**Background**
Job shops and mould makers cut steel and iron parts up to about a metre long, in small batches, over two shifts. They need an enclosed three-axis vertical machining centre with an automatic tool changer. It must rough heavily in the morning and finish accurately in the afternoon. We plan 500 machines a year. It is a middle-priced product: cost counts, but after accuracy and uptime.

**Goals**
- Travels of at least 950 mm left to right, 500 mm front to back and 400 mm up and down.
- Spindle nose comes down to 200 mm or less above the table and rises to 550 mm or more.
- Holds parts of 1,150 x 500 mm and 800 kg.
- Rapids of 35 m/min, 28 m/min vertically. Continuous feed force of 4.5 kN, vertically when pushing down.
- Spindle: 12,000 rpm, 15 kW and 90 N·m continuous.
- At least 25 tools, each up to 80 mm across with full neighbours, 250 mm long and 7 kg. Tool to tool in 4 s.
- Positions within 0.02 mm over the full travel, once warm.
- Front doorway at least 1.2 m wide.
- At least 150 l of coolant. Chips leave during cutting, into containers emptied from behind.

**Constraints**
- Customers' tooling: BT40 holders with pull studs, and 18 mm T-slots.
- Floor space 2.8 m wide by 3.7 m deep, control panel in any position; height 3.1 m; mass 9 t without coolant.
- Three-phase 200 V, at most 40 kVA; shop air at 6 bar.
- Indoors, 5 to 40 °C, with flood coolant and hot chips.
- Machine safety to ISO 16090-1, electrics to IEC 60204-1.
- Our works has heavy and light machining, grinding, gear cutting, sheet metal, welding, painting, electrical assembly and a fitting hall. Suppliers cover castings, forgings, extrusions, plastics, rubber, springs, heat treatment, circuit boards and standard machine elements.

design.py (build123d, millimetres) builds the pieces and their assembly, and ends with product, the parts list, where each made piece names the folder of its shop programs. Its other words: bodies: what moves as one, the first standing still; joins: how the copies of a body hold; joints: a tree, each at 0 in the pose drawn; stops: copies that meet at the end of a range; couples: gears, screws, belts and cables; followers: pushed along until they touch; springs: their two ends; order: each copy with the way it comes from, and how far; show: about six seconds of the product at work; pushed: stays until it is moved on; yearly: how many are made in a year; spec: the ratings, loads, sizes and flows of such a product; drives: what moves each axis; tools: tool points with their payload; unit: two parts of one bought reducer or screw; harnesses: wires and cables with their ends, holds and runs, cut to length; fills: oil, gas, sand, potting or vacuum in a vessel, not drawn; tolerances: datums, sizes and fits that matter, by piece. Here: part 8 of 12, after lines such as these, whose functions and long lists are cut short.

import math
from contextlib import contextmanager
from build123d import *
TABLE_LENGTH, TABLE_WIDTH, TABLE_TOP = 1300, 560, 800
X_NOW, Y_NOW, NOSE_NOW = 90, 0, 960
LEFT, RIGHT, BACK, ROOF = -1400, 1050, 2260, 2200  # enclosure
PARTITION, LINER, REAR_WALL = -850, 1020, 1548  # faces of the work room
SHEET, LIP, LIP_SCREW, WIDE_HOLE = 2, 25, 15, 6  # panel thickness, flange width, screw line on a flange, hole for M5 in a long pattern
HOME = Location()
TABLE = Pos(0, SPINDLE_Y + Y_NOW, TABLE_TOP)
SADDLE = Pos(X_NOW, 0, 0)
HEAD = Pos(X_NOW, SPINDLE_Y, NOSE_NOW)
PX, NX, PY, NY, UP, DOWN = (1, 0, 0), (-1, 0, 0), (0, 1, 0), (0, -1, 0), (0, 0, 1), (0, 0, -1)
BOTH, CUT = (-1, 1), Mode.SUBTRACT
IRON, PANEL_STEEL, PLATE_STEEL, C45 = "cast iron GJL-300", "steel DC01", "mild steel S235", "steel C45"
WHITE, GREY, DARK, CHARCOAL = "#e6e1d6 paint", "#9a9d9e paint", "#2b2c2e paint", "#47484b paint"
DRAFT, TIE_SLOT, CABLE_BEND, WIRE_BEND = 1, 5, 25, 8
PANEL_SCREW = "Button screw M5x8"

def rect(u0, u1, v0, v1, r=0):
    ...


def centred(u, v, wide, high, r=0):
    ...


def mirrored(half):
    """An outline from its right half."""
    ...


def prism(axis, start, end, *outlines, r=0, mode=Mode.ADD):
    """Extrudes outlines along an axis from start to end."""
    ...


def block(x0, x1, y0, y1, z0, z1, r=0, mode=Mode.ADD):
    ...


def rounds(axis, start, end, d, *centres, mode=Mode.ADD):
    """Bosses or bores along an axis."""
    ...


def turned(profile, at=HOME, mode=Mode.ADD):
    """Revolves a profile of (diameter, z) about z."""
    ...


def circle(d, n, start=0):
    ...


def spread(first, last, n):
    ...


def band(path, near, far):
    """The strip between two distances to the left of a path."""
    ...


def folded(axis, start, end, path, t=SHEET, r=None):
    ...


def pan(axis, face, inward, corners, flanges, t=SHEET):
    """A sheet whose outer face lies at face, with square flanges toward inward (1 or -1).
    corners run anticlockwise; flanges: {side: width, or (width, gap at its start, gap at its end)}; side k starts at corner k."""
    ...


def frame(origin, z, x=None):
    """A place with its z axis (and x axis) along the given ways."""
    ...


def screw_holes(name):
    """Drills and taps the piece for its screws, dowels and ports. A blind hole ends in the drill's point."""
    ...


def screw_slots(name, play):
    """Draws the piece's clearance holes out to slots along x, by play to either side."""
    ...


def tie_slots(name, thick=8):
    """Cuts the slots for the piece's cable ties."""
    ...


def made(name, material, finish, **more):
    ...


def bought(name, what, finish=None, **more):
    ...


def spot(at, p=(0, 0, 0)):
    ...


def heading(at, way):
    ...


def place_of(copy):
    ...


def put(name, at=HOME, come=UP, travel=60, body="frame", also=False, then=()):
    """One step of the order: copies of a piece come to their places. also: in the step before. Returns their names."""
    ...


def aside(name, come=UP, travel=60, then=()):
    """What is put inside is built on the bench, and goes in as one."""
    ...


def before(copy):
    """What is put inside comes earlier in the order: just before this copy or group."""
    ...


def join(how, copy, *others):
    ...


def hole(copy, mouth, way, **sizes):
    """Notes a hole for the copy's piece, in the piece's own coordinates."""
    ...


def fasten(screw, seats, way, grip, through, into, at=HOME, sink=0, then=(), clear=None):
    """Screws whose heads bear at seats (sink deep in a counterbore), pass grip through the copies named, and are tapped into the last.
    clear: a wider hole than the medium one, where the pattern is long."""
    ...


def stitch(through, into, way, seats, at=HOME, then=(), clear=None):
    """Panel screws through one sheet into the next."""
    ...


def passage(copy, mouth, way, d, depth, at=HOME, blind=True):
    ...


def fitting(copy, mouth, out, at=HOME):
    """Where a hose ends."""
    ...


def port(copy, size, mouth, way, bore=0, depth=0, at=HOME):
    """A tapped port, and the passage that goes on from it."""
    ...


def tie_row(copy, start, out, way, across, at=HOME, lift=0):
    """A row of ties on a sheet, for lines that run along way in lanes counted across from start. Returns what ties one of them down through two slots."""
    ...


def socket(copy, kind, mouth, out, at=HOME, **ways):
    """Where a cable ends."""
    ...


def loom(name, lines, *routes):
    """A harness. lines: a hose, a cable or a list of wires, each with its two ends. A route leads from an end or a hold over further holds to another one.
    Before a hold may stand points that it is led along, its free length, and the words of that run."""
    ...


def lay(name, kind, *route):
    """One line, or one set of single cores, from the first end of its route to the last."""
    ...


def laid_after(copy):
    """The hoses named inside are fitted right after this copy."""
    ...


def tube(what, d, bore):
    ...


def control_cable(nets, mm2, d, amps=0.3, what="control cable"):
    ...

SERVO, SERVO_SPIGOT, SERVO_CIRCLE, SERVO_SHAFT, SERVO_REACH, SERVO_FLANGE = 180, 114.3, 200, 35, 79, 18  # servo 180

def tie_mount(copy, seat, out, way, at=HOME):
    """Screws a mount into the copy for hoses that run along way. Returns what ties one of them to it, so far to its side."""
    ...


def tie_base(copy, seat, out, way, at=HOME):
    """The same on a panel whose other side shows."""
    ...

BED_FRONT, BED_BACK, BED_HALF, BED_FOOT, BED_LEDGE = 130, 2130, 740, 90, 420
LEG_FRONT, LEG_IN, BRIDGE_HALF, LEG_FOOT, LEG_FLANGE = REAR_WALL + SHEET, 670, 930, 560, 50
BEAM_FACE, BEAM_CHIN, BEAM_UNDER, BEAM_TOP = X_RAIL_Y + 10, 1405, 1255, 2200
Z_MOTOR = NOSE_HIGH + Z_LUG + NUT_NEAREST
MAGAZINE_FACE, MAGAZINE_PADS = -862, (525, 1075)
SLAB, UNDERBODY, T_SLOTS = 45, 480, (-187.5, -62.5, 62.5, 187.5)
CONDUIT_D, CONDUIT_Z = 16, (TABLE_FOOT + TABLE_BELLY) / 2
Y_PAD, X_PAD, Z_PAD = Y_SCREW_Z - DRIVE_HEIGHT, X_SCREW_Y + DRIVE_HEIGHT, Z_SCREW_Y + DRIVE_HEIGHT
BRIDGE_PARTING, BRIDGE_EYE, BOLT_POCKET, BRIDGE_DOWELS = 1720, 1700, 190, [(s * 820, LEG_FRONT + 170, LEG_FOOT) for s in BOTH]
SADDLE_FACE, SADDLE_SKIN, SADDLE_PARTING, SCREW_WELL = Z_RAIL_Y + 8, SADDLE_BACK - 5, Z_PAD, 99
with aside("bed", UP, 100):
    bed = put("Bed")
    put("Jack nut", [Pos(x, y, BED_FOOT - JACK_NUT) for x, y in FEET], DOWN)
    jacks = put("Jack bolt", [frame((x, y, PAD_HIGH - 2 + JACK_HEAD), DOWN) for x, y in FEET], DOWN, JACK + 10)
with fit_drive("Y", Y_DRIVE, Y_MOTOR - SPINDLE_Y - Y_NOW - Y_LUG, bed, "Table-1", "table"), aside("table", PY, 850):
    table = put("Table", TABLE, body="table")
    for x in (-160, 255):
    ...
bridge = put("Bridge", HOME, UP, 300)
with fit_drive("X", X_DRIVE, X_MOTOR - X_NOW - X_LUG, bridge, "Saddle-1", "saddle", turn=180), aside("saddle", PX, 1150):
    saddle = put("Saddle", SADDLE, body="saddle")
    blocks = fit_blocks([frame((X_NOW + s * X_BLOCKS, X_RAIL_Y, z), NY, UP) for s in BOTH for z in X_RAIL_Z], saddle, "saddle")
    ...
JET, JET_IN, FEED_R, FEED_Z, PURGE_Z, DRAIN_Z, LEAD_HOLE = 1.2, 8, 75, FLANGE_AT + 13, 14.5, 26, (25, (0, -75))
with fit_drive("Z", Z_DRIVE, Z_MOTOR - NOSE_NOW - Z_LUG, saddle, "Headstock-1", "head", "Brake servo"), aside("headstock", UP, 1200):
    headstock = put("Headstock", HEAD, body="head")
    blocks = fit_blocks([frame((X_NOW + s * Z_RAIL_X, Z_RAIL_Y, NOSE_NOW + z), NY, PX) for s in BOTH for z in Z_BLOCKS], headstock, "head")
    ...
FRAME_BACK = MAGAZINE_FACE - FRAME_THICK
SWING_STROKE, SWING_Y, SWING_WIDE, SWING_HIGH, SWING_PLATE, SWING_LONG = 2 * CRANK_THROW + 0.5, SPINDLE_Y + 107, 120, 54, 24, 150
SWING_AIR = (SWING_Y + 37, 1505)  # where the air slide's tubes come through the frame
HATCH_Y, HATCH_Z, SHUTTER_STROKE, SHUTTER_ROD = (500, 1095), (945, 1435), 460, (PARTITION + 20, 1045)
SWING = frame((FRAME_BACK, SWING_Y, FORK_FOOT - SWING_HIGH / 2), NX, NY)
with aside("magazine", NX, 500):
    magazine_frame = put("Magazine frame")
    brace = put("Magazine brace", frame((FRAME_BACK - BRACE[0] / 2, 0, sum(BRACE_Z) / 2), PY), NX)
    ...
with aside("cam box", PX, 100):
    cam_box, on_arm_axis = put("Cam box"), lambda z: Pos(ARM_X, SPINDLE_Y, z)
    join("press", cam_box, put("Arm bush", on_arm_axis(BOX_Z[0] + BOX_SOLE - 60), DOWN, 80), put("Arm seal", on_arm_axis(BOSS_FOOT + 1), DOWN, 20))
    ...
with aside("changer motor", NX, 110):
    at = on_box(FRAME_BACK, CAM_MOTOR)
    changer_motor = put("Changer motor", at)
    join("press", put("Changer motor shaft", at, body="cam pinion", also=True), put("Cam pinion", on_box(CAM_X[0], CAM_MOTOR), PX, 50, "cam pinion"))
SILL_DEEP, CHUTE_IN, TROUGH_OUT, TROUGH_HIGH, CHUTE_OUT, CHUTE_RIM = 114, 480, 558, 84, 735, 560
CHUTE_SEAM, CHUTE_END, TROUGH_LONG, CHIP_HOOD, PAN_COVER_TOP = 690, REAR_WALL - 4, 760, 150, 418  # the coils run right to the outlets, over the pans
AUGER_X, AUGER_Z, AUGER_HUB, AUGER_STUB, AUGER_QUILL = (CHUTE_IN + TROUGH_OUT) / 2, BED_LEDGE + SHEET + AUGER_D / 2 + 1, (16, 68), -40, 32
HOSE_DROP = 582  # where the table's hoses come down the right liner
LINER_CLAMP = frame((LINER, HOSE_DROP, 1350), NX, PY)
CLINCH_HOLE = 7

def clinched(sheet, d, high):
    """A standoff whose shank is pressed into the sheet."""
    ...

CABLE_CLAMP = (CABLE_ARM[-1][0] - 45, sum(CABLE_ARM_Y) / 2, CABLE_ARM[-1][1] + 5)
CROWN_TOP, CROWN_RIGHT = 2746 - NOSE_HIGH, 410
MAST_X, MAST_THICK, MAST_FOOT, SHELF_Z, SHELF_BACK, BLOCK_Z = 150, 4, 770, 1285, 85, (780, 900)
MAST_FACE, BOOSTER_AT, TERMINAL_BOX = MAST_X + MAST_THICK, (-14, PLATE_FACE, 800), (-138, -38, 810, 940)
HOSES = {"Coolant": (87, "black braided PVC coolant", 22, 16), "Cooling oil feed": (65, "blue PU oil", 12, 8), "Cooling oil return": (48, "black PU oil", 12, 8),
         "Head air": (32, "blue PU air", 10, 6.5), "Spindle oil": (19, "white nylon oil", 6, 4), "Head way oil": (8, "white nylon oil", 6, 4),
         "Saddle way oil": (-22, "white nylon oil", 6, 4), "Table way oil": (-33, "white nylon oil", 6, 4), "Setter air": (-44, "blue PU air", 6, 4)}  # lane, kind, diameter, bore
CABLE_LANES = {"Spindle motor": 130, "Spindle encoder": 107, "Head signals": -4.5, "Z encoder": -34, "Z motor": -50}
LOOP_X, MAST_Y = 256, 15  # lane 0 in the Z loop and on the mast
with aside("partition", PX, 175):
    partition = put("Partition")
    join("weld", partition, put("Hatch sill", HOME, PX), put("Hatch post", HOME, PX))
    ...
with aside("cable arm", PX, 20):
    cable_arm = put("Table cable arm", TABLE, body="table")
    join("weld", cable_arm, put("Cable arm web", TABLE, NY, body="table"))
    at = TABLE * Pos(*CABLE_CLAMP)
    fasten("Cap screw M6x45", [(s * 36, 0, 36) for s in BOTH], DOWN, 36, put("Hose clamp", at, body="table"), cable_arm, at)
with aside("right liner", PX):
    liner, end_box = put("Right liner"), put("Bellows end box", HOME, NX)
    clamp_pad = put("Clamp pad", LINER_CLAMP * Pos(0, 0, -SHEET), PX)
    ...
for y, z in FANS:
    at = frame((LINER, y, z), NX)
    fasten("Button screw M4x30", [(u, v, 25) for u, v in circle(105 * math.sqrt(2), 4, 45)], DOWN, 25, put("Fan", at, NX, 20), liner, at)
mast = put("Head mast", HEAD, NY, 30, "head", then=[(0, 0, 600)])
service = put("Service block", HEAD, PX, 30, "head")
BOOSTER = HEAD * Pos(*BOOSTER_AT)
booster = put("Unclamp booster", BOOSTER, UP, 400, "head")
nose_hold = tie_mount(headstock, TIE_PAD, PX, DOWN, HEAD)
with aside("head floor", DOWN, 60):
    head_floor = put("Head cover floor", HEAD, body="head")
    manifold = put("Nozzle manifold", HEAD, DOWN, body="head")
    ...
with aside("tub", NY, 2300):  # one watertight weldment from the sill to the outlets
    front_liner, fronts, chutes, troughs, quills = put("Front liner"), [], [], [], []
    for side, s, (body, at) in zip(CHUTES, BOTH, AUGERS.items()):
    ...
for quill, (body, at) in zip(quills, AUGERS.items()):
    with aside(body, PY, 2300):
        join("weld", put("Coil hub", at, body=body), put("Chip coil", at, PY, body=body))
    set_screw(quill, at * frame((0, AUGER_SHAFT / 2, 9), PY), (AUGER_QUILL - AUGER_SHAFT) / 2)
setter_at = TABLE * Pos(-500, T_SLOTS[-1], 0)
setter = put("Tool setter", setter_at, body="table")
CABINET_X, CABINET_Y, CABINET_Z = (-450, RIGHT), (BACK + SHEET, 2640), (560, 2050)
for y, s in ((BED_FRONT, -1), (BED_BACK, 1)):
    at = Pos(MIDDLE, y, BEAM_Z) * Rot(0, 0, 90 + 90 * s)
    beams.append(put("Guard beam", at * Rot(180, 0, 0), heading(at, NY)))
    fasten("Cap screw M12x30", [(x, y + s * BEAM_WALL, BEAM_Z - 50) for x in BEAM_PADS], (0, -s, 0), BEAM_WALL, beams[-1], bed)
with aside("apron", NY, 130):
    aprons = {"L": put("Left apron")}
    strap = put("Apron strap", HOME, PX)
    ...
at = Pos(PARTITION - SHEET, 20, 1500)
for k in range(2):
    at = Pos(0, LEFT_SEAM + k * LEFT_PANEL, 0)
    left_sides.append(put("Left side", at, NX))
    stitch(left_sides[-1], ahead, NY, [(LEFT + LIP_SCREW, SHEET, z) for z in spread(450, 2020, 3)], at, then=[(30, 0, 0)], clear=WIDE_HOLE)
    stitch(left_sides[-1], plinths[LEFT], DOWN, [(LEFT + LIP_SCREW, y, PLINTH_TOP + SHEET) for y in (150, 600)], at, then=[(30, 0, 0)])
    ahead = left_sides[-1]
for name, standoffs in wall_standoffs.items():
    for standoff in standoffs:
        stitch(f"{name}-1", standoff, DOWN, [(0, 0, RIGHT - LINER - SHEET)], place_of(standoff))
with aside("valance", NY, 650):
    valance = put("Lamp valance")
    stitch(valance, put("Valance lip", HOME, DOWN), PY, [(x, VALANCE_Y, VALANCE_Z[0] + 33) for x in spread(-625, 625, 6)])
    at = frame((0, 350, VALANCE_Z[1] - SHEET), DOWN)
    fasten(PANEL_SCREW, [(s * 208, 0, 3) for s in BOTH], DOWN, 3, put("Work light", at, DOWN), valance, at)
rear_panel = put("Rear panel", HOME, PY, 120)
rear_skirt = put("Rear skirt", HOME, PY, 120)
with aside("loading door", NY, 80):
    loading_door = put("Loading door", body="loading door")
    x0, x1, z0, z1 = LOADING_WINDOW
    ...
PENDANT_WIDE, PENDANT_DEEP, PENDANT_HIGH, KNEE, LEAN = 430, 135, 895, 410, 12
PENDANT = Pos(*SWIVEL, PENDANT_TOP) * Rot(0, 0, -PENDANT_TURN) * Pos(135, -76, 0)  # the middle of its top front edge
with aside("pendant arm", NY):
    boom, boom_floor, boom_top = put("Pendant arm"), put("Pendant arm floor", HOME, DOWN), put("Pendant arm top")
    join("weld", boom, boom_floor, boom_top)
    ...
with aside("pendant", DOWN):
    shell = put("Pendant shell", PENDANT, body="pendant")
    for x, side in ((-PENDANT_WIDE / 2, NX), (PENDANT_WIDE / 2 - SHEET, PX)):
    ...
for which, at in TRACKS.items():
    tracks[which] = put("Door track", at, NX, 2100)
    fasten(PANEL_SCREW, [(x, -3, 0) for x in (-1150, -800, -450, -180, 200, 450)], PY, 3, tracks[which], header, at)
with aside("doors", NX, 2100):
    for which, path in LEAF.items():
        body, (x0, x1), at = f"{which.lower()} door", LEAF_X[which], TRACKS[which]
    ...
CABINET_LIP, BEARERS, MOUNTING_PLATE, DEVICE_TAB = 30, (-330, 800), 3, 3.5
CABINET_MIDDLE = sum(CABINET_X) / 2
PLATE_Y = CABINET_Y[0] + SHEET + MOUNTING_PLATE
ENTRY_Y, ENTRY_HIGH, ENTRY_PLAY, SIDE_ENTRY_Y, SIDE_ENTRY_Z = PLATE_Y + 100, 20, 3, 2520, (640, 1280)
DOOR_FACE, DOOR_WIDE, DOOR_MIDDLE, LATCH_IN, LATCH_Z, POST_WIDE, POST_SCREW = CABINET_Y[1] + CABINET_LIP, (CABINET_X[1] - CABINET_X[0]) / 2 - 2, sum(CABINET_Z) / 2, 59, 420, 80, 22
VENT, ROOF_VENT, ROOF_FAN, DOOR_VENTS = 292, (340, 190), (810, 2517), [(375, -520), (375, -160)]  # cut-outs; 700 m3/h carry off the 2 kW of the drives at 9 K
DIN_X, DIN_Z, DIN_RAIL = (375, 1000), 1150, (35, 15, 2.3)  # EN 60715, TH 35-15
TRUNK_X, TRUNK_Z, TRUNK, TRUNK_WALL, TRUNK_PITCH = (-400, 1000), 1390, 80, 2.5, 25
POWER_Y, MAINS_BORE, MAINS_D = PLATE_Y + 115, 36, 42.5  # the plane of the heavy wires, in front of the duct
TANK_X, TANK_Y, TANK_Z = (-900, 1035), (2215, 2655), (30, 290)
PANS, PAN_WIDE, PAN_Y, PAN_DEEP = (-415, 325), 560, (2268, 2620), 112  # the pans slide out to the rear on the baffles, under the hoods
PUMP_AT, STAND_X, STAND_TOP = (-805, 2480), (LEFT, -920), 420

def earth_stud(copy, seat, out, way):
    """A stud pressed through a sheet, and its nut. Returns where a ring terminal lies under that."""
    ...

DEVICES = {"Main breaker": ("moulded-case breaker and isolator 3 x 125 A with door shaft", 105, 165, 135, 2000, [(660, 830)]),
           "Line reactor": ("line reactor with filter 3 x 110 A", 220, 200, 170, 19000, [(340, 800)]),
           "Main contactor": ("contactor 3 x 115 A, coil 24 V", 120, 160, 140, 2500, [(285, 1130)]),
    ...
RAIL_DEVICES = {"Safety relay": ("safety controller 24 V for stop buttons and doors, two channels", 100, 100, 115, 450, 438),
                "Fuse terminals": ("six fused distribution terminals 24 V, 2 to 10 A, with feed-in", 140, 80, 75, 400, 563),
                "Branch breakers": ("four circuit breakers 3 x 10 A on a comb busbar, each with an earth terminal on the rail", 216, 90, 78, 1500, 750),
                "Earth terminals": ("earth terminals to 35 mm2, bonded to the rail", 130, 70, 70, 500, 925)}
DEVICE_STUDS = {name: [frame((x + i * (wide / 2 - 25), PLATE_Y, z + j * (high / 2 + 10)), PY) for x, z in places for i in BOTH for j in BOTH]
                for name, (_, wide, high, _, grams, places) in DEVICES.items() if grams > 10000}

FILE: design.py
def make_rail_device(name):
    """A row of modules whose catches snap behind the rail's flanges."""
    (wide, high, deep), (rail_wide, rail_high, t) = RAIL_DEVICES[name][1:4], DIN_RAIL
    with BuildPart() as p:
        edge, under = rail_wide / 2 + 0.05, rail_high - t - 0.05
        prism("X", -wide / 2, wide / 2, mirrored([(high / 4, deep), (high / 4, deep - 12), (high / 2, deep - 12), (high / 2, 8), (edge + 4, 8), (edge + 4, 30), (edge + 2, 30), (edge + 2, 8), (edge + 0.5, 8),
                                                  (edge - 0.6, under), (edge, under), (edge, 30), (edge - 1, 30), (edge - 1, rail_high)]))
        prism("Z", deep - 1, deep, *[centred(x, 0, 1, high) for x in spread(-wide / 2, wide / 2, wide // 18 + 1)[1:-1]], mode=CUT)
    return p.part


@bought("DIN rail", "top-hat rail 35 x 15, 2.3 thick", "zinc steel", material=PLATE_STEEL)
def make_din_rail():
    with BuildPart() as p:
        wide, high, t = DIN_RAIL
        prism("X", *DIN_X, [(PLATE_Y + y, DIN_Z + z) for z, y in mirrored([(12, 0), (12, high - t), (wide / 2, high - t), (wide / 2, high), (12 - t, high), (12 - t, t)])])
        screw_holes("DIN rail")
    return p.part


def trunk_section(half):
    prism("X", *TRUNK_X, [(PLATE_Y + y, TRUNK_Z + z) for z, y in mirrored(half)])


TRUNK_SLOTS = range(TRUNK_X[0] + TRUNK_PITCH, TRUNK_X[1], TRUNK_PITCH)


@bought("Wiring duct", "slotted wiring duct 80 x 80", "#8d9094 plastic", material="PVC")
def make_wiring_duct():
    with BuildPart() as p:
        side, t = TRUNK / 2, TRUNK_WALL
        trunk_section([(side, 0), (side, TRUNK - 6), (side - 1, TRUNK - 6), (side - 1, TRUNK - 3), (side, TRUNK - 3), (side, TRUNK), (side - t, TRUNK), (side - t, t)])
        prism("Z", TRUNK_Z - side, TRUNK_Z + side, *[centred(x, PLATE_Y + side + 6, 14, TRUNK) for x in TRUNK_SLOTS], mode=CUT)
        screw_slots("Wiring duct", 3)
    return p.part


@bought("Wiring duct lid", "snap-on lid for wiring duct 80", "#8d9094 plastic", material="PVC")
def make_wiring_duct_lid():
    with BuildPart() as p:
        side = TRUNK / 2 + 0.05
        trunk_section([(side, TRUNK), (side, TRUNK - 3.05), (side - 0.6, TRUNK - 3.05), (side + 0.3, TRUNK - 5.5), (side + 1.5, TRUNK - 5.5), (side + 1.5, TRUNK + 1.5)])
    return p.part


# The interface board: a relay for each output of the controller, and a filter and a light for each input.
BOARD, BOARD_THICK, STANDOFF, HEADER_IN, FUSE_AT = (230, 140), 2, 12, 8, (-87.5, -36)
BOARD_AT = frame((50, PLATE_Y + STANDOFF, 1660), PY, NX)
BOARD_SCREWS = [(x, s * (BOARD[1] / 2 - 7)) for x in spread(7 - BOARD[0] / 2, BOARD[0] / 2 - 7, 3) for s in BOTH]
# name: edge (1 is the upper), place along it, outputs, inputs. Pins 1 and 2 of each header are its supply, behind a fuse of its own.
HEADERS = {"Supply": (-1, -85, (), ()),
           "Guard": (-1, -70, ("UNLOCK",), ()),
           "Coils": (-1, -52, ("COILS_FWD", "COILS_REV"), ()),
           "Pumps": (-1, -25, ("PUMP", "COOLER"), ("OVERLOAD",)),
           "Way oiler": (-1, 25, ("WAY_OIL",), ("WAY_OIL_OK",)),
           "Spindle oiler": (-1, 50, ("SPINDLE_OIL",), ("SPINDLE_OIL_OK",)),
           "Air unit": (-1, 80, ("AIR_ON", "POT_SWING", "SHUTTER", "SETTER_AIR"), ("AIR_OK",)),
           "Lamps": (1, -80, ("WORK_LIGHT", "RED", "AMBER", "GREEN"), ()),
           "Setter": (1, -35, (), ("TOUCH",)),
           "Head": (1, 28, ("UNCLAMP", "TAPER_BLOW"), ("CLAMPED", "UNCLAMPED", "KEY_CHANGE", "KEY_CLAMP", "KEY_UNCLAMP")),
           "Changer": (1, 77, (), ("ARM_HOME", "ARM_GRIP", "ARM_END", "POT_UP", "POT_DOWN", "SHUTTER_OPEN", "SHUTTER_SHUT", "KEY_JOG", "KEY_INDEX", "KEY_MANUAL"))}
CONTROLLER_NETS = ["GND", *(f"CNC_{net}" for edge in BOTH for side, _, outputs, inputs in HEADERS.values() if side == edge for net in (*outputs, *inputs)), "GND"]


def header_ref(name):
    return f"J{[*HEADERS, 'Controller'].index(name) + 1}"


def header_nets(name):
    return ["+24V_" + name.upper().replace(" ", "_"), "GND", *HEADERS[name][2], *HEADERS[name][3]]


@made("Interface board", "FR4", "#1d6b3a plastic")
def make_interface_board():
    with BuildPart() as p:
        prism("Z", 0, BOARD_THICK, centred(0, 0, *BOARD))
        rounds("Z", 0, BOARD_THICK, 3.2, (-31.75, 0), (31.75, 0), mode=CUT)  # D-sub 37
        rounds("Z", 0, BOARD_THICK, 2.7, FUSE_AT, mode=CUT)  # the fuse holder's peg
        screw_holes("Interface board")
    return p.part


@bought("Standoff", "self-clinching standoff M4 x 12", "zinc steel", material=PLATE_STEEL)
def make_standoff():
    with BuildPart() as p:
        clinched(MOUNTING_PLATE, 9, STANDOFF)
        screw_holes("Standoff")
    return p.part


@made("Coolant tank", PLATE_STEEL, DARK)
def make_coolant_tank():
    with BuildPart() as p:
        (y0, y1), (z0, z1) = TANK_Y, TANK_Z
        folded("X", *TANK_X, [(y0 + 30, z1), (y0, z1), (y0, z0), (y1, z0), (y1, z1), (y1 - 30, z1)], 3)
        screw_holes("Coolant tank")
    return p.part


@made("Tank end", PLATE_STEEL, DARK)
def make_tank_end():
    with BuildPart() as p:
        prism("X", 0, 5, rect(TANK_Y[0] - 5, TANK_Y[1] + 5, 0, TANK_Z[1], 3))
    return p.part


@made("Chip pan", PANEL_STEEL, DARK)
def make_chip_pan():
    with BuildPart() as p:
        floor, half = TANK_Z[1], PAN_WIDE / 2
        pan("Z", floor, 1, rect(-half, half, *PAN_Y), dict.fromkeys(range(4), PAN_DEEP))
        prism("Z", floor, floor + SHEET, *[centred(x, y, 3, 110) for x in spread(40 - half, half - 40, 17) for y in (PAN_Y[0] + 100, PAN_Y[1] - 100)], mode=CUT)
        prism("Y", PAN_Y[1] - SHEET, PAN_Y[1], centred(0, floor + PAN_DEEP - 30, 110, 28, 13), mode=CUT)  # hand holes
        prism("X", -half, half, centred(sum(PAN_Y) / 2, floor + PAN_DEEP - 30, 110, 28, 13), mode=CUT)
    return p.part


@made("Pan cover", PANEL_STEEL, DARK)
def make_pan_cover():  # with the hoods, it keeps hands from the ends of the coils; its slots show how full the pans are
    left, right, under = PANS[0] - PAN_WIDE / 2 - 8, PANS[1] + PAN_WIDE / 2 + 8, PAN_COVER_TOP - SHEET
    with BuildPart() as p:
        pan("Z", PAN_COVER_TOP, -1, rect(left, right, BACK + SHEET, PAN_Y[1] + 5), dict.fromkeys((0, 1, 3), 55))
        prism("Z", under, PAN_COVER_TOP, *[rect(s * CHUTE_IN, s * TROUGH_OUT, PAN_Y[0] + 10, BACK + CHIP_HOOD, 3) for s in BOTH], mode=CUT)
        prism("Z", under, PAN_COVER_TOP, *[centred(s * AUGER_X + x, PAN_Y[1] - 100, 6, 120) for s in BOTH for x in spread(-60, 60, 7)], mode=CUT)
        screw_holes("Pan cover")
    return p.part


@made("Tank baffle", PLATE_STEEL, DARK)
def make_tank_baffle():
    with BuildPart() as p:
        half, foot, top = (TANK_Y[1] - TANK_Y[0]) / 2 - 3, TANK_Z[0] + 43, TANK_Z[1]
        prism("X", 0, 3, [(sum(TANK_Y) / 2 + y, z) for y, z in mirrored([(half, foot), (half, top - 8), (half - 28, top - 8), (half - 28, top)])])
    return p.part


@made("Pump plate", PLATE_STEEL, DARK)
def make_pump_plate():
    with BuildPart() as p:
        prism("Z", TANK_Z[1], TANK_Z[1] + 5, rect(TANK_X[0] - 5, PANS[0] - PAN_WIDE / 2 - 10, BACK + 15, TANK_Y[1], 5))
        rounds("Z", TANK_Z[1], TANK_Z[1] + 5, 132, PUMP_AT, mode=CUT)
        screw_holes("Pump plate")
    return p.part


@bought("Coolant pump", "immersion coolant pump 200 V 250 W, 40 l/min at 8 m, outlet G1/2", "grey paint", grams=11000)
def make_coolant_pump():
    with BuildPart() as p:
        turned([(0, -230), (128, -230), (128, -180), (70, -170), (70, 0), (180, 0), (180, 10), (110, 10), (110, 70), (135, 75), (135, 250, 15), (0, 250)])
        rounds("Y", -105, 0, 40, (0, 40))
        rounds("Z", 16, 85, 44, (0, -105))
        block(-40, 40, 60, 110, 130, 210, r=5)
        screw_holes("Coolant pump")
    return p.part


@made("Cooler stand", PLATE_STEEL, DARK)
def make_cooler_stand():
    with BuildPart() as p:
        pan("Z", STAND_TOP, -1, rect(*STAND_X, BACK + SHEET, TANK_Y[1]), {0: 60, 1: STAND_TOP, 2: 60, 3: STAND_TOP}, 3)
        screw_holes("Cooler stand")
    return p.part


@bought("Oil cooler", "spindle oil cooler 200 V 1100 W with pump and 15 l tank", "#d9d6cc paint", grams=55000)
def make_oil_cooler():
    with BuildPart() as p:
        prism("Z", 0, 700, centred(0, 0, 400, 350, 10))
        prism("Y", 170, 175, *[centred(0, z, 320, 12) for z in spread(300, 620, 14)], mode=CUT)
        rounds("Z", 690, 700, 280, mode=CUT)
        screw_holes("Oil cooler")
    return p.part


@bought("Air unit", "air service unit G1/4 with dump valve, filter, regulator, pressure switch and four valves 24 V", "#8d9094 plastic", grams=3000)
def make_air_unit():
    with BuildPart() as p:
        prism("Y", 0, 3, centred(0, 0, 180, 280, 3))
        prism("Y", 3, 70, rect(-80, 80, 30, 80, 4), rect(-80, 40, -120, -70, 2))  # service unit, valve rail
        for x, z0, z1, d in ((55, 80, 105, 30), (5, -55, 30, 44), (-50, 80, 125, 40)):  # dump valve, filter bowl, regulator
            turned([(0, z0), (d, z0, 4), (d, z1, 4), (0, z1)], Pos(x, 38, 0))
        rounds("Y", 70, 88, 42, (-50, 55))  # gauge
        prism("Y", 12, 62, *[centred(x, -55, 15, 30, 2) for x in (-68, -50, -32)], centred(32, -64, 15, 12, 2))
        screw_holes("Air unit")
    return p.part


@bought("Lubricator", "metering lubricator 24 V 30 W, 2 l, with level and pressure switches", "#d9d6cc plastic", grams=3500)
def make_lubricator():
    with BuildPart() as p:
        prism("Y", 0, 3, centred(0, 0, 150, 280, 3))
        block(-70, 70, 3, 128, -115, 15, r=15)  # reservoir
        block(-75, 75, 3, 133, 15, 85, r=4)  # pump head
        rounds("Z", 85, 135, 62, (25, 75))  # motor
        rounds("Z", 85, 100, 40, (-40, 95))  # filler
        rounds("Y", 133, 148, 40, (30, 50))  # gauge
        screw_holes("Lubricator")
    return p.part


# The hoses climb the rear panel, cross a tray on the bridge, follow the saddle in an energy chain, and hang in a loop to the head.
TRAY_Y, TRAY_THICK, PANEL_LANE, TRAY_LANE, CHAIN_LANE = (1565, 2180), 3, -745, 2015, 1657
CHAIN_Y, CHAIN_R, CHAIN_HIGH, CHAIN_PITCH, CHAIN_LINKS, CHAIN_END, CHAIN_BAR = (1570, 1830), 125, 50, 64, 15, 30, 3
TRAY_TOP = BEAM_TOP + TRAY_THICK
CHAIN_Z = TRAY_TOP + CHAIN_HIGH / 2 + CHAIN_R
CHAIN_BEND = CHAIN_END + (X_NOW - CHAIN_LINKS * CHAIN_PITCH + math.pi * CHAIN_R) / 2
DRIVER_Z, DRIVER_THICK, DRIVER_LIP, DRIVER_LEG = CHAIN_Z + CHAIN_R + CHAIN_HIGH / 2 + 3, 6, 1400, (-70, 90)


@made("Chain tray", PLATE_STEEL, DARK)
def make_chain_tray():
    with BuildPart() as p:
        pan("Z", BEAM_TOP, 1, rect(-BRIDGE_HALF, BRIDGE_HALF, *TRAY_Y), {1: 40, 2: (40, 0, 260), 3: 40}, TRAY_THICK)
        tie_slots("Chain tray")
        screw_holes("Chain tray")
    return p.part


def chain_pin(k):
    """x and z of the k-th pin from the fixed end."""
    run = k * CHAIN_PITCH - (CHAIN_END - CHAIN_BEND)
    turn = min(max(run / CHAIN_R, 0), math.pi)
    return Vector(CHAIN_BEND - CHAIN_R * math.sin(turn) + abs(run - turn * CHAIN_R), CHAIN_Z - CHAIN_R * math.cos(turn))


@bought("Energy chain", "energy chain 240 x 44 inside, R125, 15 links with end brackets", "black plastic", grams=3300)
def make_energy_chain():
    links, half = [(chain_pin(k), chain_pin(k + 1)) for k in range(CHAIN_LINKS)], CHAIN_HIGH / 2

    def strip(a, b, over, near, far):
        way = (b - a).normalized()
        return band([tuple(a - way * over)[:2], tuple(b + way * over)[:2]], near, far)

    with BuildPart() as p:
        for side, inward in zip(CHAIN_Y, (1, -1)):
            for k in range(2):  # outer and inner plates
                prism("Y", side + 5 * k * inward, side + 5 * (k + 1) * inward, *[strip(a, b, 24, -half, half) for a, b in links[k::2]], r=23)
        prism("Y", CHAIN_Y[0] + 5, CHAIN_Y[1] - 5, *[strip(a, b, -25, s * half, s * (half - CHAIN_BAR)) for a, b in links for s in BOTH])
        block(CHAIN_END - 26, CHAIN_END + 20, CHAIN_Y[0] + 10, CHAIN_Y[1] - 10, TRAY_TOP, TRAY_TOP + CHAIN_BAR)
        screw_holes("Energy chain")
    return p.part


@bought("Chain end", "energy chain 240 x 44 inside, R125, 15 links with end brackets", "black plastic", grams=150)
def make_chain_end():
    with BuildPart() as p:
        prism("X", CHAIN_END - 30, CHAIN_END + 20, rect(CHAIN_Y[0] - 9, CHAIN_Y[1] + 9, DRIVER_Z - 45, DRIVER_Z))
        prism("X", CHAIN_END - 30, CHAIN_END + 20, rect(CHAIN_Y[0] - 0.1, CHAIN_Y[1] + 0.1, DRIVER_Z - 45, DRIVER_Z - 2.9), mode=CUT)
        screw_holes("Chain end")
    return p.part


@made("Chain driver", PLATE_STEEL, DARK)
def make_chain_driver():
    with BuildPart() as p:
        top, root = DRIVER_Z + DRIVER_THICK, DRIVER_LIP + 40
        folded("X", *DRIVER_LEG, [(root, top), (SADDLE_SKIN, top), (SADDLE_SKIN, Z_MOTOR - 110)], DRIVER_THICK)
        folded("X", LOOP_X - 25, CROWN_RIGHT + 5, [(root, top), (DRIVER_LIP, top), (DRIVER_LIP - 60, top - 60)], DRIVER_THICK)
        prism("Z", DRIVER_Z, top, [(DRIVER_LEG[0], root), (CROWN_RIGHT + 5, root), (CROWN_RIGHT + 5, CHAIN_Y[1] + 15, 150), (DRIVER_LEG[0], CHAIN_Y[1] + 15, 10)])
        tie_slots("Chain driver")
        screw_holes("Chain driver")
    return p.part


@made("Driver rib", PLATE_STEEL, DARK)
def make_driver_rib():
    with BuildPart() as p:
        top, foot = DRIVER_Z + DRIVER_THICK, Z_MOTOR + 5
        prism("X", -20, -20 + DRIVER_THICK, [(SADDLE_SKIN, foot), (SADDLE_SKIN, top, 2 * DRIVER_THICK), (CHAIN_Y[1], top), (CHAIN_Y[1], top + 10), (SADDLE_SKIN - 25, top + 45, 30), (SADDLE_SKIN - 25, foot)])
    return p.part


bearers = []
for s in BOTH:
    at = Pos(BEARERS[s > 0], 0, 0)
    bearers.append(put("Cabinet bearer", at, PY))
    fasten("Cap screw M12x30", [(42, BED_BACK + 6, z) for z in (1300, 1640)], NY, 6, bearers[-1], bridge, at)
with aside("cabinet", PY):
    cabinet = put("Cabinet body")
    cabinet_floor, cabinet_roof = put("Cabinet end", Pos(CABINET_MIDDLE, 0, CABINET_Z[0]), DOWN), put("Cabinet roof", Pos(CABINET_MIDDLE, 0, CABINET_Z[1]) * Rot(0, 180, 0))
    join("weld", cabinet, cabinet_floor, cabinet_roof)
    cabinet_rims = put("Cabinet rim", [Pos(CABINET_MIDDLE, CABINET_Y[1], DOOR_MIDDLE) * Rot(0, turn, 0) for turn in (180, 0)], PY)
    for cabinet_rim in cabinet_rims:
        join("weld", cabinet_rim, cabinet, cabinet_floor, cabinet_roof)
with aside("mounting plate", PY, 400):
    mounting_plate = put("Mounting plate")
    standoffs = put("Standoff", [BOARD_AT * Pos(x, y, -STANDOFF) for x, y in BOARD_SCREWS], PY, 5)
    join("press", mounting_plate, *standoffs)
    for at in sum(DEVICE_STUDS.values(), []):
        hole(mounting_plate, spot(at), NY, d=6, depth=MOUNTING_PLATE)
    join("press", mounting_plate, *put("Device stud", [at * Pos(0, 0, -MOUNTING_PLATE) for at in sum(DEVICE_STUDS.values(), [])], NY, 20))
for x, bearer in zip(BEARERS, bearers):
    fasten("Cap screw M10x16", [(x + 42, PLATE_Y, z) for z in (840, 1280, 1625)], NY, SHEET + MOUNTING_PLATE, [mounting_plate, cabinet], bearer)
for name, (_, wide, high, *_, places) in DEVICES.items():
    for at in (frame((x, PLATE_Y, z), PY) for x, z in places):
        device = put(name, at, PY, 400)
        if name in DEVICE_STUDS:
            for stud in DEVICE_STUDS[name]:
                hole(device, spot(stud), PY, d=7, depth=DEVICE_TAB)
            put("Device nut", [stud * Pos(0, 0, DEVICE_TAB) for stud in DEVICE_STUDS[name]], PY, 15)
        else:
            fasten("Button screw M5x6", [(0, s * (high / 2 + 10), DEVICE_TAB) for s in BOTH], DOWN, DEVICE_TAB, device, mounting_plate, at)
din_rail = put("DIN rail", HOME, PY, 400)
fasten("Button screw M4x5", [(x, PLATE_Y + DIN_RAIL[2], DIN_Z) for x in (DIN_X[0] + 120, DIN_X[1] - 120)], NY, DIN_RAIL[2], din_rail, mounting_plate)
for name, (*_, x) in RAIL_DEVICES.items():
    join("snap", din_rail, put(name, frame((x, PLATE_Y, DIN_Z), PY), PY, 400))
trunk = put("Wiring duct", HOME, PY, 400)
fasten("Button screw M4x5", [(x, PLATE_Y + TRUNK_WALL, TRUNK_Z) for x in spread(TRUNK_X[0] + 150, TRUNK_X[1] - 150, 3)], NY, TRUNK_WALL, trunk, mounting_plate)
board = put("Interface board", BOARD_AT, PY, 400)
for (x, y), standoff in zip(BOARD_SCREWS, standoffs):
    hole(mounting_plate, spot(place_of(standoff)), NY, d=CLINCH_HOLE, depth=MOUNTING_PLATE)
    fasten("Button screw M4x6", [(x, y, BOARD_THICK)], DOWN, BOARD_THICK, board, standoff, BOARD_AT)
BREAKER_X, BREAKER_Z = DEVICES["Main breaker"][-1][0]
mains_gland = put("Mains gland", frame((BREAKER_X, POWER_Y, CABINET_Z[0]), DOWN), DOWN, 20)
passage(cabinet_floor, (BREAKER_X, POWER_Y, CABINET_Z[0]), UP, 63.5, SHEET, blind=False)
put("Gland nut", Pos(BREAKER_X, POWER_Y, CABINET_Z[0] + SHEET), UP, 40)
at = Pos(*ROOF_FAN, CABINET_Z[1])
fasten("Button screw M5x10", [(i * 198, j * 95, 6) for i in BOTH for j in BOTH], DOWN, 6, put("Cabinet fan", at), cabinet_roof, at)
cabinet_earth = earth_stud(cabinet, (CABINET_X[1] - SHEET, PLATE_Y + 60, 950), NX, UP)
under_contactor = tie_base(mounting_plate, (345, PLATE_Y, 985), PY, PX)
side_entry = put("Side entry", HOME, NX)
stitch(cabinet, side_entry, NX, [(CABINET_X[0] + SHEET, SIDE_ENTRY_Y, z) for z in (SIDE_ENTRY_Z[0] + 15, SIDE_ENTRY_Z[1] - 15)])
with aside("tank", PY, 500):
    tank = put("Coolant tank")
    baffles = [put("Tank baffle", Pos(x + s * 225, 0, 0), PX, 1700) for x in PANS for s in BOTH]
    tank_ends = put("Tank end", Pos(TANK_X[0] - 5, 0, 0), NX), put("Tank end", Pos(TANK_X[1], 0, 0), PX)
    pump_plate = put("Pump plate")
    join("weld", tank, *baffles, *tank_ends, pump_plate)
    join("weld", tank_ends[0], pump_plate)
with before("@cabinet"):
    with aside("outlet guard", PY, 100):
        pan_cover, hoods = put("Pan cover"), put("Chip hood", [Pos(s * AUGER_X, BACK + SHEET + 1, BED_LEDGE) for s in BOTH])
        join("weld", pan_cover, *hoods)
    for hood, trough in zip(hoods, troughs):
        for side in BOTH:
            fasten("Button screw M5x6", [(side * (TROUGH_OUT - AUGER_X + SHEET), 35, TROUGH_HIGH - 12)], (-side, 0, 0), SHEET, hood, trough, place_of(hood))
    for wall, xs in ((rear_panel, [-660]), (rear_skirt, [-45, 570])):
        stitch(pan_cover, wall, NY, [(x, BACK + 2 * SHEET, PAN_COVER_TOP - 35) for x in xs])
for k, x in enumerate(PANS):
    chip_pan = put("Chip pan", Pos(x, 0, 0), PY, 400)
    for baffle in baffles[2 * k:2 * k + 2]:
        join("rests", baffle, chip_pan)
at = Pos(*PUMP_AT, TANK_Z[1] + 5)
fasten("Cap screw M8x20", [(u, v, 10) for u, v in circle(160, 4, 45)], DOWN, 10, put("Coolant pump", at, UP, 300), pump_plate, at)
sources = {"Coolant": fitting("Coolant pump-1", (0, -105, 85), UP, at)}
stand = put("Cooler stand", HOME, PY)
fasten(PANEL_SCREW, [(x, BACK + SHEET + 3, STAND_TOP - 35) for x in (STAND_X[0] + 60, STAND_X[1] - 60)], NY, 3, stand, rear_panel)
at = Pos(sum(STAND_X) / 2, 2470, STAND_TOP)
fasten("Cap screw M8x20", [(i * 160, j * 135, -3) for i in BOTH for j in BOTH], UP, 3, stand, put("Oil cooler", at), at)
for name, z in (("Cooling oil feed", 520), ("Cooling oil return", 460)):
    sources[name] = fitting("Oil cooler-1", (200, -150, z), PX, at)
for name, z, outlets in (("Air unit", 900, {"Head air": (-80, 38, 55), "Setter air": (-80, 38, -95)}), ("Lubricator", 1250, {"Spindle oil": (-75, 30, 30)}),
                         ("Lubricator", 1560, {"Head way oil": (-75, 30, 30), "Saddle way oil": (-75, 30, 50), "Table way oil": (-75, 30, 70)})):
    at = Pos(-560, BACK + SHEET, z)
    unit = put(name, at, PY)
    fasten(PANEL_SCREW, [(0, 3, s * 130) for s in BOTH], NY, 3, unit, rear_panel, at)
    sources.update({line: fitting(unit, mouth, NX, at) for line, mouth in outlets.items()})
port("Air unit-1", "G1/4", (55, 70, 55), NY, at=place_of("Air unit-1"))  # the shop's air, 6 bar

tray = put("Chain tray")
fasten("Button screw M6x12", [(x, y, TRAY_TOP) for x, y in ((-850, 1590), (-720, 1730), (420, 1590), (820, 1730))], DOWN, TRAY_THICK, tray, bridge)
chain = put("Energy chain")
chain_end = put("Chain end", SADDLE, body="saddle", also=True)
fasten("Button screw M6x12", [(CHAIN_END + 5, CHAIN_Y[0] + 20, TRAY_TOP + CHAIN_BAR)], DOWN, CHAIN_BAR + TRAY_THICK, [chain, tray], bridge, then=[(200, 0, 0)])
fasten("Button screw M6x12", [(CHAIN_END + 5, CHAIN_Y[1] - 20, TRAY_TOP + CHAIN_BAR)], DOWN, CHAIN_BAR, chain, tray, then=[(200, 0, 0)])
with aside("chain driver"):
    driver = put("Chain driver", SADDLE, body="saddle")
    join("weld", driver, put("Driver rib", SADDLE, body="saddle"))
fasten("Cap screw M8x20", [(x, SADDLE_SKIN + DRIVER_THICK, Z_MOTOR - z) for x in (-45, 55) for z in (20, 90)], NY, DRIVER_THICK, driver, saddle, SADDLE)
fasten("Cap screw M5x16", [(CHAIN_END - 5, y, DRIVER_Z + DRIVER_THICK) for y in (CHAIN_Y[0] - 4.5, CHAIN_Y[1] + 4.5)], DOWN, DRIVER_THICK, driver, chain_end, SADDLE)

entry = put("Cable entry")
last_screw = stitch(cabinet_roof, entry, UP, [(x, ENTRY_Y, CABINET_Z[1] - SHEET) for x in (CABINET_X[0] + 62, CABINET_MIDDLE, CABINET_X[1] - 62)])[-1]

# Cabinet and pendant are wired here, and then closed.
stitch(put("Pendant back", PENDANT, heading(PENDANT, PX), 450, "pendant"), shell, NY, [(s * 150, PENDANT_DEEP + SHEET, z) for s in BOTH for z in (-LIP_SCREW, LIP_SCREW - PENDANT_HIGH)], PENDANT)
join("snap", trunk, put("Wiring duct lid", HOME, PY, 400))
cabinet_post, cabinet_doors, door_earths, latches = put("Cabinet post", HOME, PY), [], [], {}
for end, z, s in zip((cabinet_floor, cabinet_roof), CABINET_Z, BOTH):
    stitch(cabinet_post, end, NY, [(CABINET_MIDDLE + POST_SCREW * s, CABINET_Y[1] + SHEET, z - 21 * s)])
for cabinet_rim in cabinet_rims:
    join("glue", put("Cabinet seal", place_of(cabinet_rim), PY, 30), cabinet_rim, cabinet_post)
for k, (name, x, s) in enumerate(zip(("Cabinet door", "Switch door"), CABINET_X, BOTH), 1):
    body, pin = f"cabinet door {k}", (x + 5 * s, CABINET_Y[1])
    with aside(body, (s, 0, 0), 22, then=[(0, 100, 0)]):
        door = put(name, Pos(x, CABINET_Y[1], DOOR_MIDDLE) * Rot(0, 90 + 90 * s, 0), body=body)
        for at in (place_of(door) * frame((DOOR_WIDE - LATCH_IN, CABINET_LIP, j * LATCH_Z), PY, NX) for j in BOTH):
            latch = f"cabinet latch {len(latches) + 1}"
            latches[latch] = [put("Latch housing", at, NY, 20, body), put("Latch cam", at, body=latch, also=True)]
            hole(door, spot(at), NY, d=22, depth=SHEET)
            join("press", door, latches[latch][0])
        door_earths.append(earth_stud(door, (x - 90 * s, DOOR_FACE - SHEET, 950), NY, DOWN))
    for at in (frame((*pin, DOOR_MIDDLE + z), (0, 0, -s), NY) for z in (-560, 560)):
        hinge = [put("Cabinet hinge", at, heading(at, NY), 20), put("Cabinet hinge leaf", at, body=body, also=True)]
        join("weld", cabinet, hinge[0])
        join("weld", door, hinge[1])
    cabinet_doors.append((body, door, pin, -s, hinge, list(latches)[-2:]))
join("snap", "Cabinet door-1", *put("Door filter", [place_of("Cabinet door-1") * frame((x, CABINET_LIP, z), PY) for x, z in DOOR_VENTS], PY, 30, "cabinet door 1"))
at = frame((BREAKER_X, DOOR_FACE, BREAKER_Z), PY)
passage(door, (0, 0, 0), DOWN, 30, SHEET, at, blind=False)
fasten("Button screw M5x16", [(s * 29, s * 29, 12) for s in BOTH], DOWN, 12, put("Main switch handle", at, PY, 30, body), door, at)

Z_LOOP, TABLE_LOOP, CONDUIT, ENCODER_CABLE = 640, 870, {"cover": "conduit 12"}, {"kind": "ready-made screened encoder chain cable", "d": 8, "amps": 0.3}
climb = [tie_row(rear_panel, (PANEL_LANE, BACK + SHEET, z), PY, UP, NX) for z in (800, 1150, 1470, 1790, 2020)]
on_tray = [tie_row(tray, (PANEL_LANE, TRAY_Y[1] - 25, TRAY_TOP), UP, NY, NX), *[tie_row(tray, (x, TRAY_LANE, TRAY_TOP), UP, PX, NY) for x in (-620, -190, 240)]]
chain_in = tie_row(tray, (CHAIN_END + 45, CHAIN_LANE, TRAY_TOP), UP, NX, PY, lift=CHAIN_BAR)
chain_out = tie_row(driver, (CHAIN_END + 45, CHAIN_LANE, DRIVER_Z), DOWN, PX, PY, SADDLE, CHAIN_BAR)
to_loop = [tie_row(driver, (LOOP_X, DRIVER_LIP + 130, DRIVER_Z), DOWN, NY, PX, SADDLE), tie_row(driver, (LOOP_X, DRIVER_LIP - 45.5, DRIVER_Z - 48), (0, 1, -1), (0, -1, -1), PX, SADDLE)]
from_loop = [tie_row(mast, (LOOP_X, SHELF_BACK + 39.35, SHELF_Z - 41), (0, -1, -1), (0, -1, 1), PX, HEAD), tie_row(mast, (MAST_FACE, MAST_Y, SHELF_Z - 200), PX, DOWN, NY, HEAD)]
mast_foot = tie_row(mast, (MAST_FACE, MAST_Y, MAST_FOOT + 15), PX, DOWN, NY, HEAD)


def to_saddle(d, lane):
    a, b = chain_in(d, lane), chain_out(d, lane)
    return [a, {"chain": True}, a["at"][0] + b["at"][0] - 2 * CHAIN_BEND + math.pi * (b["at"][2] - a["at"][2]) / 2, b]


def to_head(d, lane):
    return [*to_saddle(d, lane), *[row(d, lane) for row in to_loop], Z_LOOP, *[row(d, lane) for row in from_loop]]


def terminal(device, side, x, depth, kind="ferrule", row=PY):
    """Terminals on top of a device in the cabinet (side 1) or under it (-1), so far in front of the mounting plate."""
    copy = device if device[-1].isdigit() else f"{device}-1"
    high = (DEVICES | RAIL_DEVICES)[copy.rpartition("-")[0]][2]
    return socket(copy, kind, (x, PLATE_Y + depth, spot(place_of(copy))[2] + side * high / 2), (0, 0, side), row=row)


def board_plug(name):
    """A screw plug, which is wired in the cabinet."""
    (edge, x, *_), nets = HEADERS[name], header_nets(name)
    return {**socket(board, "pluggable", (x, edge * BOARD[1] / 2, BOARD_THICK + 3.6), (0, edge, 0), BOARD_AT), "nets": nets,
            "header": {"board": board, "ref": header_ref(name), "fitted_in_place": True, "keyed": "coding keys"}}


def through_entry(rail, wall, foot, way, d, plug=0):
    """A cable leaves the cabinet by a grommet of its own."""
    passage(wall, foot, -Vector(way), max(d, plug) + ENTRY_PLAY, SHEET, blind=False)
    passage(rail, foot, way, d, ENTRY_HIGH, blind=False)
    return {"by": rail, "at": list(Vector(foot) + Vector(way) * ENTRY_HIGH / 2), "along": list(way)}


def through_roof(x, d, row=0, plug=0):
    return through_entry(entry, cabinet_roof, (x, ENTRY_Y + 9 * row, CABINET_Z[1]), UP, d, plug)


def through_side(z, d):
    return through_entry(side_entry, cabinet, (CABINET_X[0], SIDE_ENTRY_Y, z), NX, d)


def onto_tray(d, x):
    return [(x, TRAY_Y[1] + 20, TRAY_TOP + 75), tie_row(tray, (x, 1950, TRAY_TOP), UP, NY, PX)(d)]


def cast_mount(copy, foot, out, way, rise):
    """A tie mount on a drafted wall; foot: the place that it would have without the draft, rise: its distance from the parting."""
    with before("@partition"):
        return tie_mount(copy, Vector(foot) - Vector(out) * round((rise - 22) * math.tan(math.radians(DRAFT)), 1), out, way)


def on_bridge_end(s, y, z):
    return cast_mount(bridge, (s * BRIDGE_HALF, y, z), (s, 0, 0), NY, abs(y - BRIDGE_PARTING) + 15)


to_table = [tie_row(tray, (680, TRAY_LANE, TRAY_TOP), UP, PX, NY), tie_row(tray, (BRIDGE_HALF - 80, 1800, TRAY_TOP), UP, NY, NX)]

to_liner = [tie_mount(bridge, (BRIDGE_HALF - 40, 1400, BEAM_TOP), UP, NY), *[tie_row(end_box, (LINER - 23, y, 2085), UP, NY, PX) for y in (1080, 700)]]
with before("@tub"):
    fasten("Cap screw M6x45", [(s * 36, 0, 36) for s in BOTH], DOWN, 36 + SHEET, [put("Hose clamp", LINER_CLAMP, NX), liner], clamp_pad, LINER_CLAMP)
on_liner = tie_row(liner, (LINER, HOSE_DROP, 1800), NX, DOWN, NY)
with before(bridge):
    along_table = [tie_mount(table, (x, TABLE_WIDTH / 2, -SLAB / 2), PY, NX, TABLE) for x in (600, 250, -250)]
passage(table, (UNDERBODY, -25, CONDUIT_Z), NX, CONDUIT_D, UNDERBODY - 285, TABLE)
for name, (lane, kind, d, bore) in HOSES.items():
    route = [row(d, lane) for row in climb[sum(z < sources[name]["at"][2] + 120 for z in (800, 1150, 1470)):]]
    route += [(PANEL_LANE - lane, BACK + d / 2 + 24, ROOF - 45), (PANEL_LANE - lane, BACK - 35, ROOF + d / 2 + 22), *[row(d, lane) for row in on_tray]]
    turn = tie_row(tray, (240, CHAIN_LANE, TRAY_TOP), UP, NX, PY)
    if name in ("Table way oil", "Setter air"):
        s, d_tied, shared = (1, 9, len(route)) if name == "Setter air" else (-1, d, None)
        side = s * (d_tied + TIE_SLOT) / 2
        route += [*[row(d_tied, lane - (d_tied - d) / 2) for row in to_table], *[hold(d_tied, side) for hold in to_liner], (LINER - 23 + side, 620, 2097), (LINER - 18 + side, 583, 2050), on_liner(d_tied, side),
                  {"by": "Hose clamp-2", "at": spot(LINER_CLAMP, (-16 * s, 0, 18)), "along": list(DOWN)}, CONDUIT, TABLE_LOOP,
                  {"by": "Hose clamp-1", "at": spot(TABLE * Pos(*CABLE_CLAMP), (16 * s, 0, 18)), "along": list(PY)},
                  CONDUIT, spot(TABLE, (865, 340 + 10 * s, 130 - 12 * s)), spot(TABLE, (760, 315, 5 - 11 * s)), along_table[0](CONDUIT_D, 9 * s)]
        if name == "Setter air":
            conduit_end = {"at": spot(setter_at, (90, 0, 55)), "along": list(NX)}
            route += [CONDUIT, along_table[1](CONDUIT_D, 9), CONDUIT, along_table[2](CONDUIT_D, 9), CONDUIT, spot(TABLE, (-330, 270, 25)), conduit_end, fitting(setter, (32, 0, 50), PX, setter_at)]
            plug, lead = board_plug("Setter"), socket(setter, "lead", (32, 0, 61), PX, setter_at)
            loom("Tool setter", [(tube(kind, d, bore), sources[name], route[-1]), (control_cable(plug["nets"], 0.25, 4, 0.05, "chain cable"), plug, lead)], [sources[name], *route],
                 [plug, through_roof(plug["at"][0], 4), (110, TRAY_Y[1] + 20, TRAY_TOP + 75), on_tray[-1](4, -90), route[shared]], [conduit_end, lead])
            continue
        route += [*[spot(TABLE, p) for p in ((545, 260, -90), (540, 40, CONDUIT_Z), (UNDERBODY, -25, CONDUIT_Z), (280, -25, CONDUIT_Z))], table_oil]
    elif name == "Saddle way oil":
        route += [turn(d, lane), *to_saddle(d, lane), spot(SADDLE, (190, 1540, DRIVER_Z - 5)), tie_row(driver, (70, DRIVER_LIP - 20, DRIVER_Z), DOWN, NY, PX, SADDLE)(d),
                  tie_row(driver, (25, SADDLE_SKIN + DRIVER_THICK, Z_MOTOR + 30), PY, DOWN, PX, SADDLE)(d), *saddle_oil]
    else:
        end = {"Cooling oil feed": jacket_ports[0], "Cooling oil return": jacket_ports[1], "Coolant": coolant_inlet}.get(name)
        route += [turn(d, lane), *to_head(d, lane)]
        if not end:
            route += [fitting(service, (MAST_FACE + 12, MAST_Y - lane, BLOCK_Z[1]), UP, HEAD)]
        elif name == "Coolant":
            route += [mast_foot(d, lane), end]
        else:
            route += [mast_foot(d, lane), list(Vector(end["at"]) + Vector(end["out"]) * 48 + (0, 0, 60)), end]
    lay(name, tube(kind, d, bore), sources[name], *route)

with laid_after(nose_hold(4)["tie"]):
    for name, kind, d, y, z, end in (("Taper air blow", "blue PU air", 6, -5, 865, blow_port), ("Piston return air", "blue PU air", 6, -5, 825, return_port),
                                     ("Booster air", "blue PU air", 8, 30, 865, fitting(booster, (42, -48, 151), PX, BOOSTER)), ("Z way oil", "white nylon oil", 6, 30, 825, head_oil)):
        lay(name, tube(kind, d, d - 2), fitting(service, (MAST_FACE, y, z), NX, HEAD), end)
    lay("Unclamp oil", tube("black 200 bar hydraulic", 10, 5), fitting(booster, (0, -73, 250), NY, BOOSTER), unclamp_port)
    lay("Rear bearing oil-air", tube("clear nylon", 4, 2.5), fitting(service, (MAST_FACE + 12, -15, BLOCK_Z[0]), DOWN, HEAD), tail_port)
    for name, side, end in zip(("Lower bearing oil-air", "Nose purge air", "Upper bearing oil-air"), (-12, 0, 12), nose_ports):
        lay(name, tube("clear nylon", 4, 2.5), fitting(service, (MAST_FACE + 12, 85 + side, BLOCK_Z[0]), DOWN, HEAD), nose_hold(4, side),
            *[spot(HEAD, p) for p in ((150, 112, 270), (135, 120, 228), (102, 120, FEED_Z)) if side > 0], end)

# Air to both ends of the changer's two cylinders, from the back of the air unit's valves.
AIR_UNIT, past_bridge = place_of("Air unit-1"), [on_bridge_end(-1, y, 1480) for y in (1950, 1450)]
behind_ring = [tie_row(magazine_frame, (MAGAZINE_FACE, y, SWING_AIR[1]), PX, NY, UP) for y in (1165, 1045)]
under_roof = tie_row(partition, (PARTITION - SHEET, 1165, 1885), NX, UP, PY)
for k, name in enumerate(("Pot down air", "Pot up air", "Shutter open air", "Shutter shut air")):
    s, valve = BOTH[k % 2], fitting("Air unit-1", (18 * k - 68, 0, -95), NY, AIR_UNIT)
    passage(rear_panel, valve["at"], NY, 14, SHEET, blind=False)
    route = [(-850, 2190, 1100 + 8 * k), *[hold(6, 12 - 8 * k) for hold in past_bridge]]
    if k < 2:
        z = SWING_AIR[1] + 5.5 * s
        route += [(-925, 1240, z - 15), *[{**row(6, 5.5 * s), "after": "@magazine"} for row in behind_ring], (MAGAZINE_FACE + 4, SWING_AIR[0] + 22, z), (FRAME_BACK, SWING_AIR[0] - 4, z - 3),
                  fitting(swing_slide, (6 * s - 22, SWING_HIGH / 2, 17), PY, SWING)]
    else:
        route += [(-935, 1260, 1545), (-864, 1185, 1680), under_roof(6, 5.5 * s), (-905, 1095 + 8 * s, 1965), fitting(shutter_cylinder, (-20, 8 * s, SHUTTER_STROKE - 8), NX, rod_at)]
        passage(partition, route[-1]["at"], NX, 10, SHEET, blind=False)
    lay(name, tube("blue PU air", 6, 4), valve, *route)


# Supply: 200 V three-phase, 35 kVA, 100 A, over the main breaker, reactor and contactor to the supply module, whose DC link feeds the drives.
#   spindle 18.5 kW, 70 A: Spindle drive     X, Y, Z 4 kW, 18 A: Servo drive 1, 2, 3 (Z with its 24 V brake)     magazine 750 W, 5 A: Magazine drive
# 200 V, 10 A, from each of the four branch breakers:
#   changer 750 W, 3.5 A: Changer inverter   chip coils 100 W, 0.7 A: Coil starters   coolant pump 1.5 A, oil cooler 5 A: Pump starters   Power supply
# 24 V, 25 A, from the Power supply over the fuse terminals: controller 3.5 A, pendant 3 A, drives and brakes 4 A, fans 4.4 A, safety relay 1 A, interface board 7 A.
#   The board switches the starters, oilers, air valves, unclamp and blow valves and lamps, and reads the switches of spindle, changer, setter, oil and air: see HEADERS.
#   Both stop buttons, the door lock and the loading door's switch go to the safety relay, which drops the contactor and takes the torque off the drives.
# Each harness is named for what it reaches.
def from_cabinet(device, side, kind, d):
    """The start of a cable on top of a device, and its way out through the roof."""
    x = spot(place_of(device))[0] + side
    return [terminal(device, 1, x, ENTRY_Y - PLATE_Y, kind), through_roof(x, d, plug=19 * kind.startswith("M12"))]


def wire_motor(motor, device, power, ends, way):
    """The power cable (side -1) and, if it has a second end, the encoder cable (side 1) of a motor. way: their route for a diameter, a side and their x over the cabinet."""
    for name, kind, plug, end, s in zip(("motor", "encoder"), (power, ENCODER_CABLE), ("ferrule", "M12 8"), ends, BOTH):
        start = from_cabinet(device, 20 * s, plug, kind["d"])
        lay(f"{motor} {name}", kind, *start, *way(kind["d"], s, start[0]["at"][0], CABLE_LANES.get(f"{motor} {name}")), end)


def servo_sockets(case, long, **angled):
    at = place_of(case)
    return [socket(case, "M23 6", (SERVO / 2 + 32, 0, 85 - long), PX, at, **angled), socket(case, "M12 8", (SERVO / 2 + 16, 0, 25 - long), DOWN, at)]


down_bearers = [[tie_row(bearer, (x, (BED_BACK + BACK) / 2, z), NX, DOWN, PY) for z in (1640, 1240, 840)] for bearer, x in zip(bearers, BEARERS)]
to_x_motor = [on_bridge_end(1, y, 1930) for y in (1850, 1500)]
with before(bridge):
    to_y_motor = tie_mount(bed, (140, 1920, Y_PAD - 8), UP, NY)
under_tray = [tie_row(tray, (x, 2110, BEAM_TOP), DOWN, NX, PY) for x in (-480, -680)]
to_magazine = [on_bridge_end(-1, 1850, 1930), on_bridge_end(-1, 1500, 1930)]
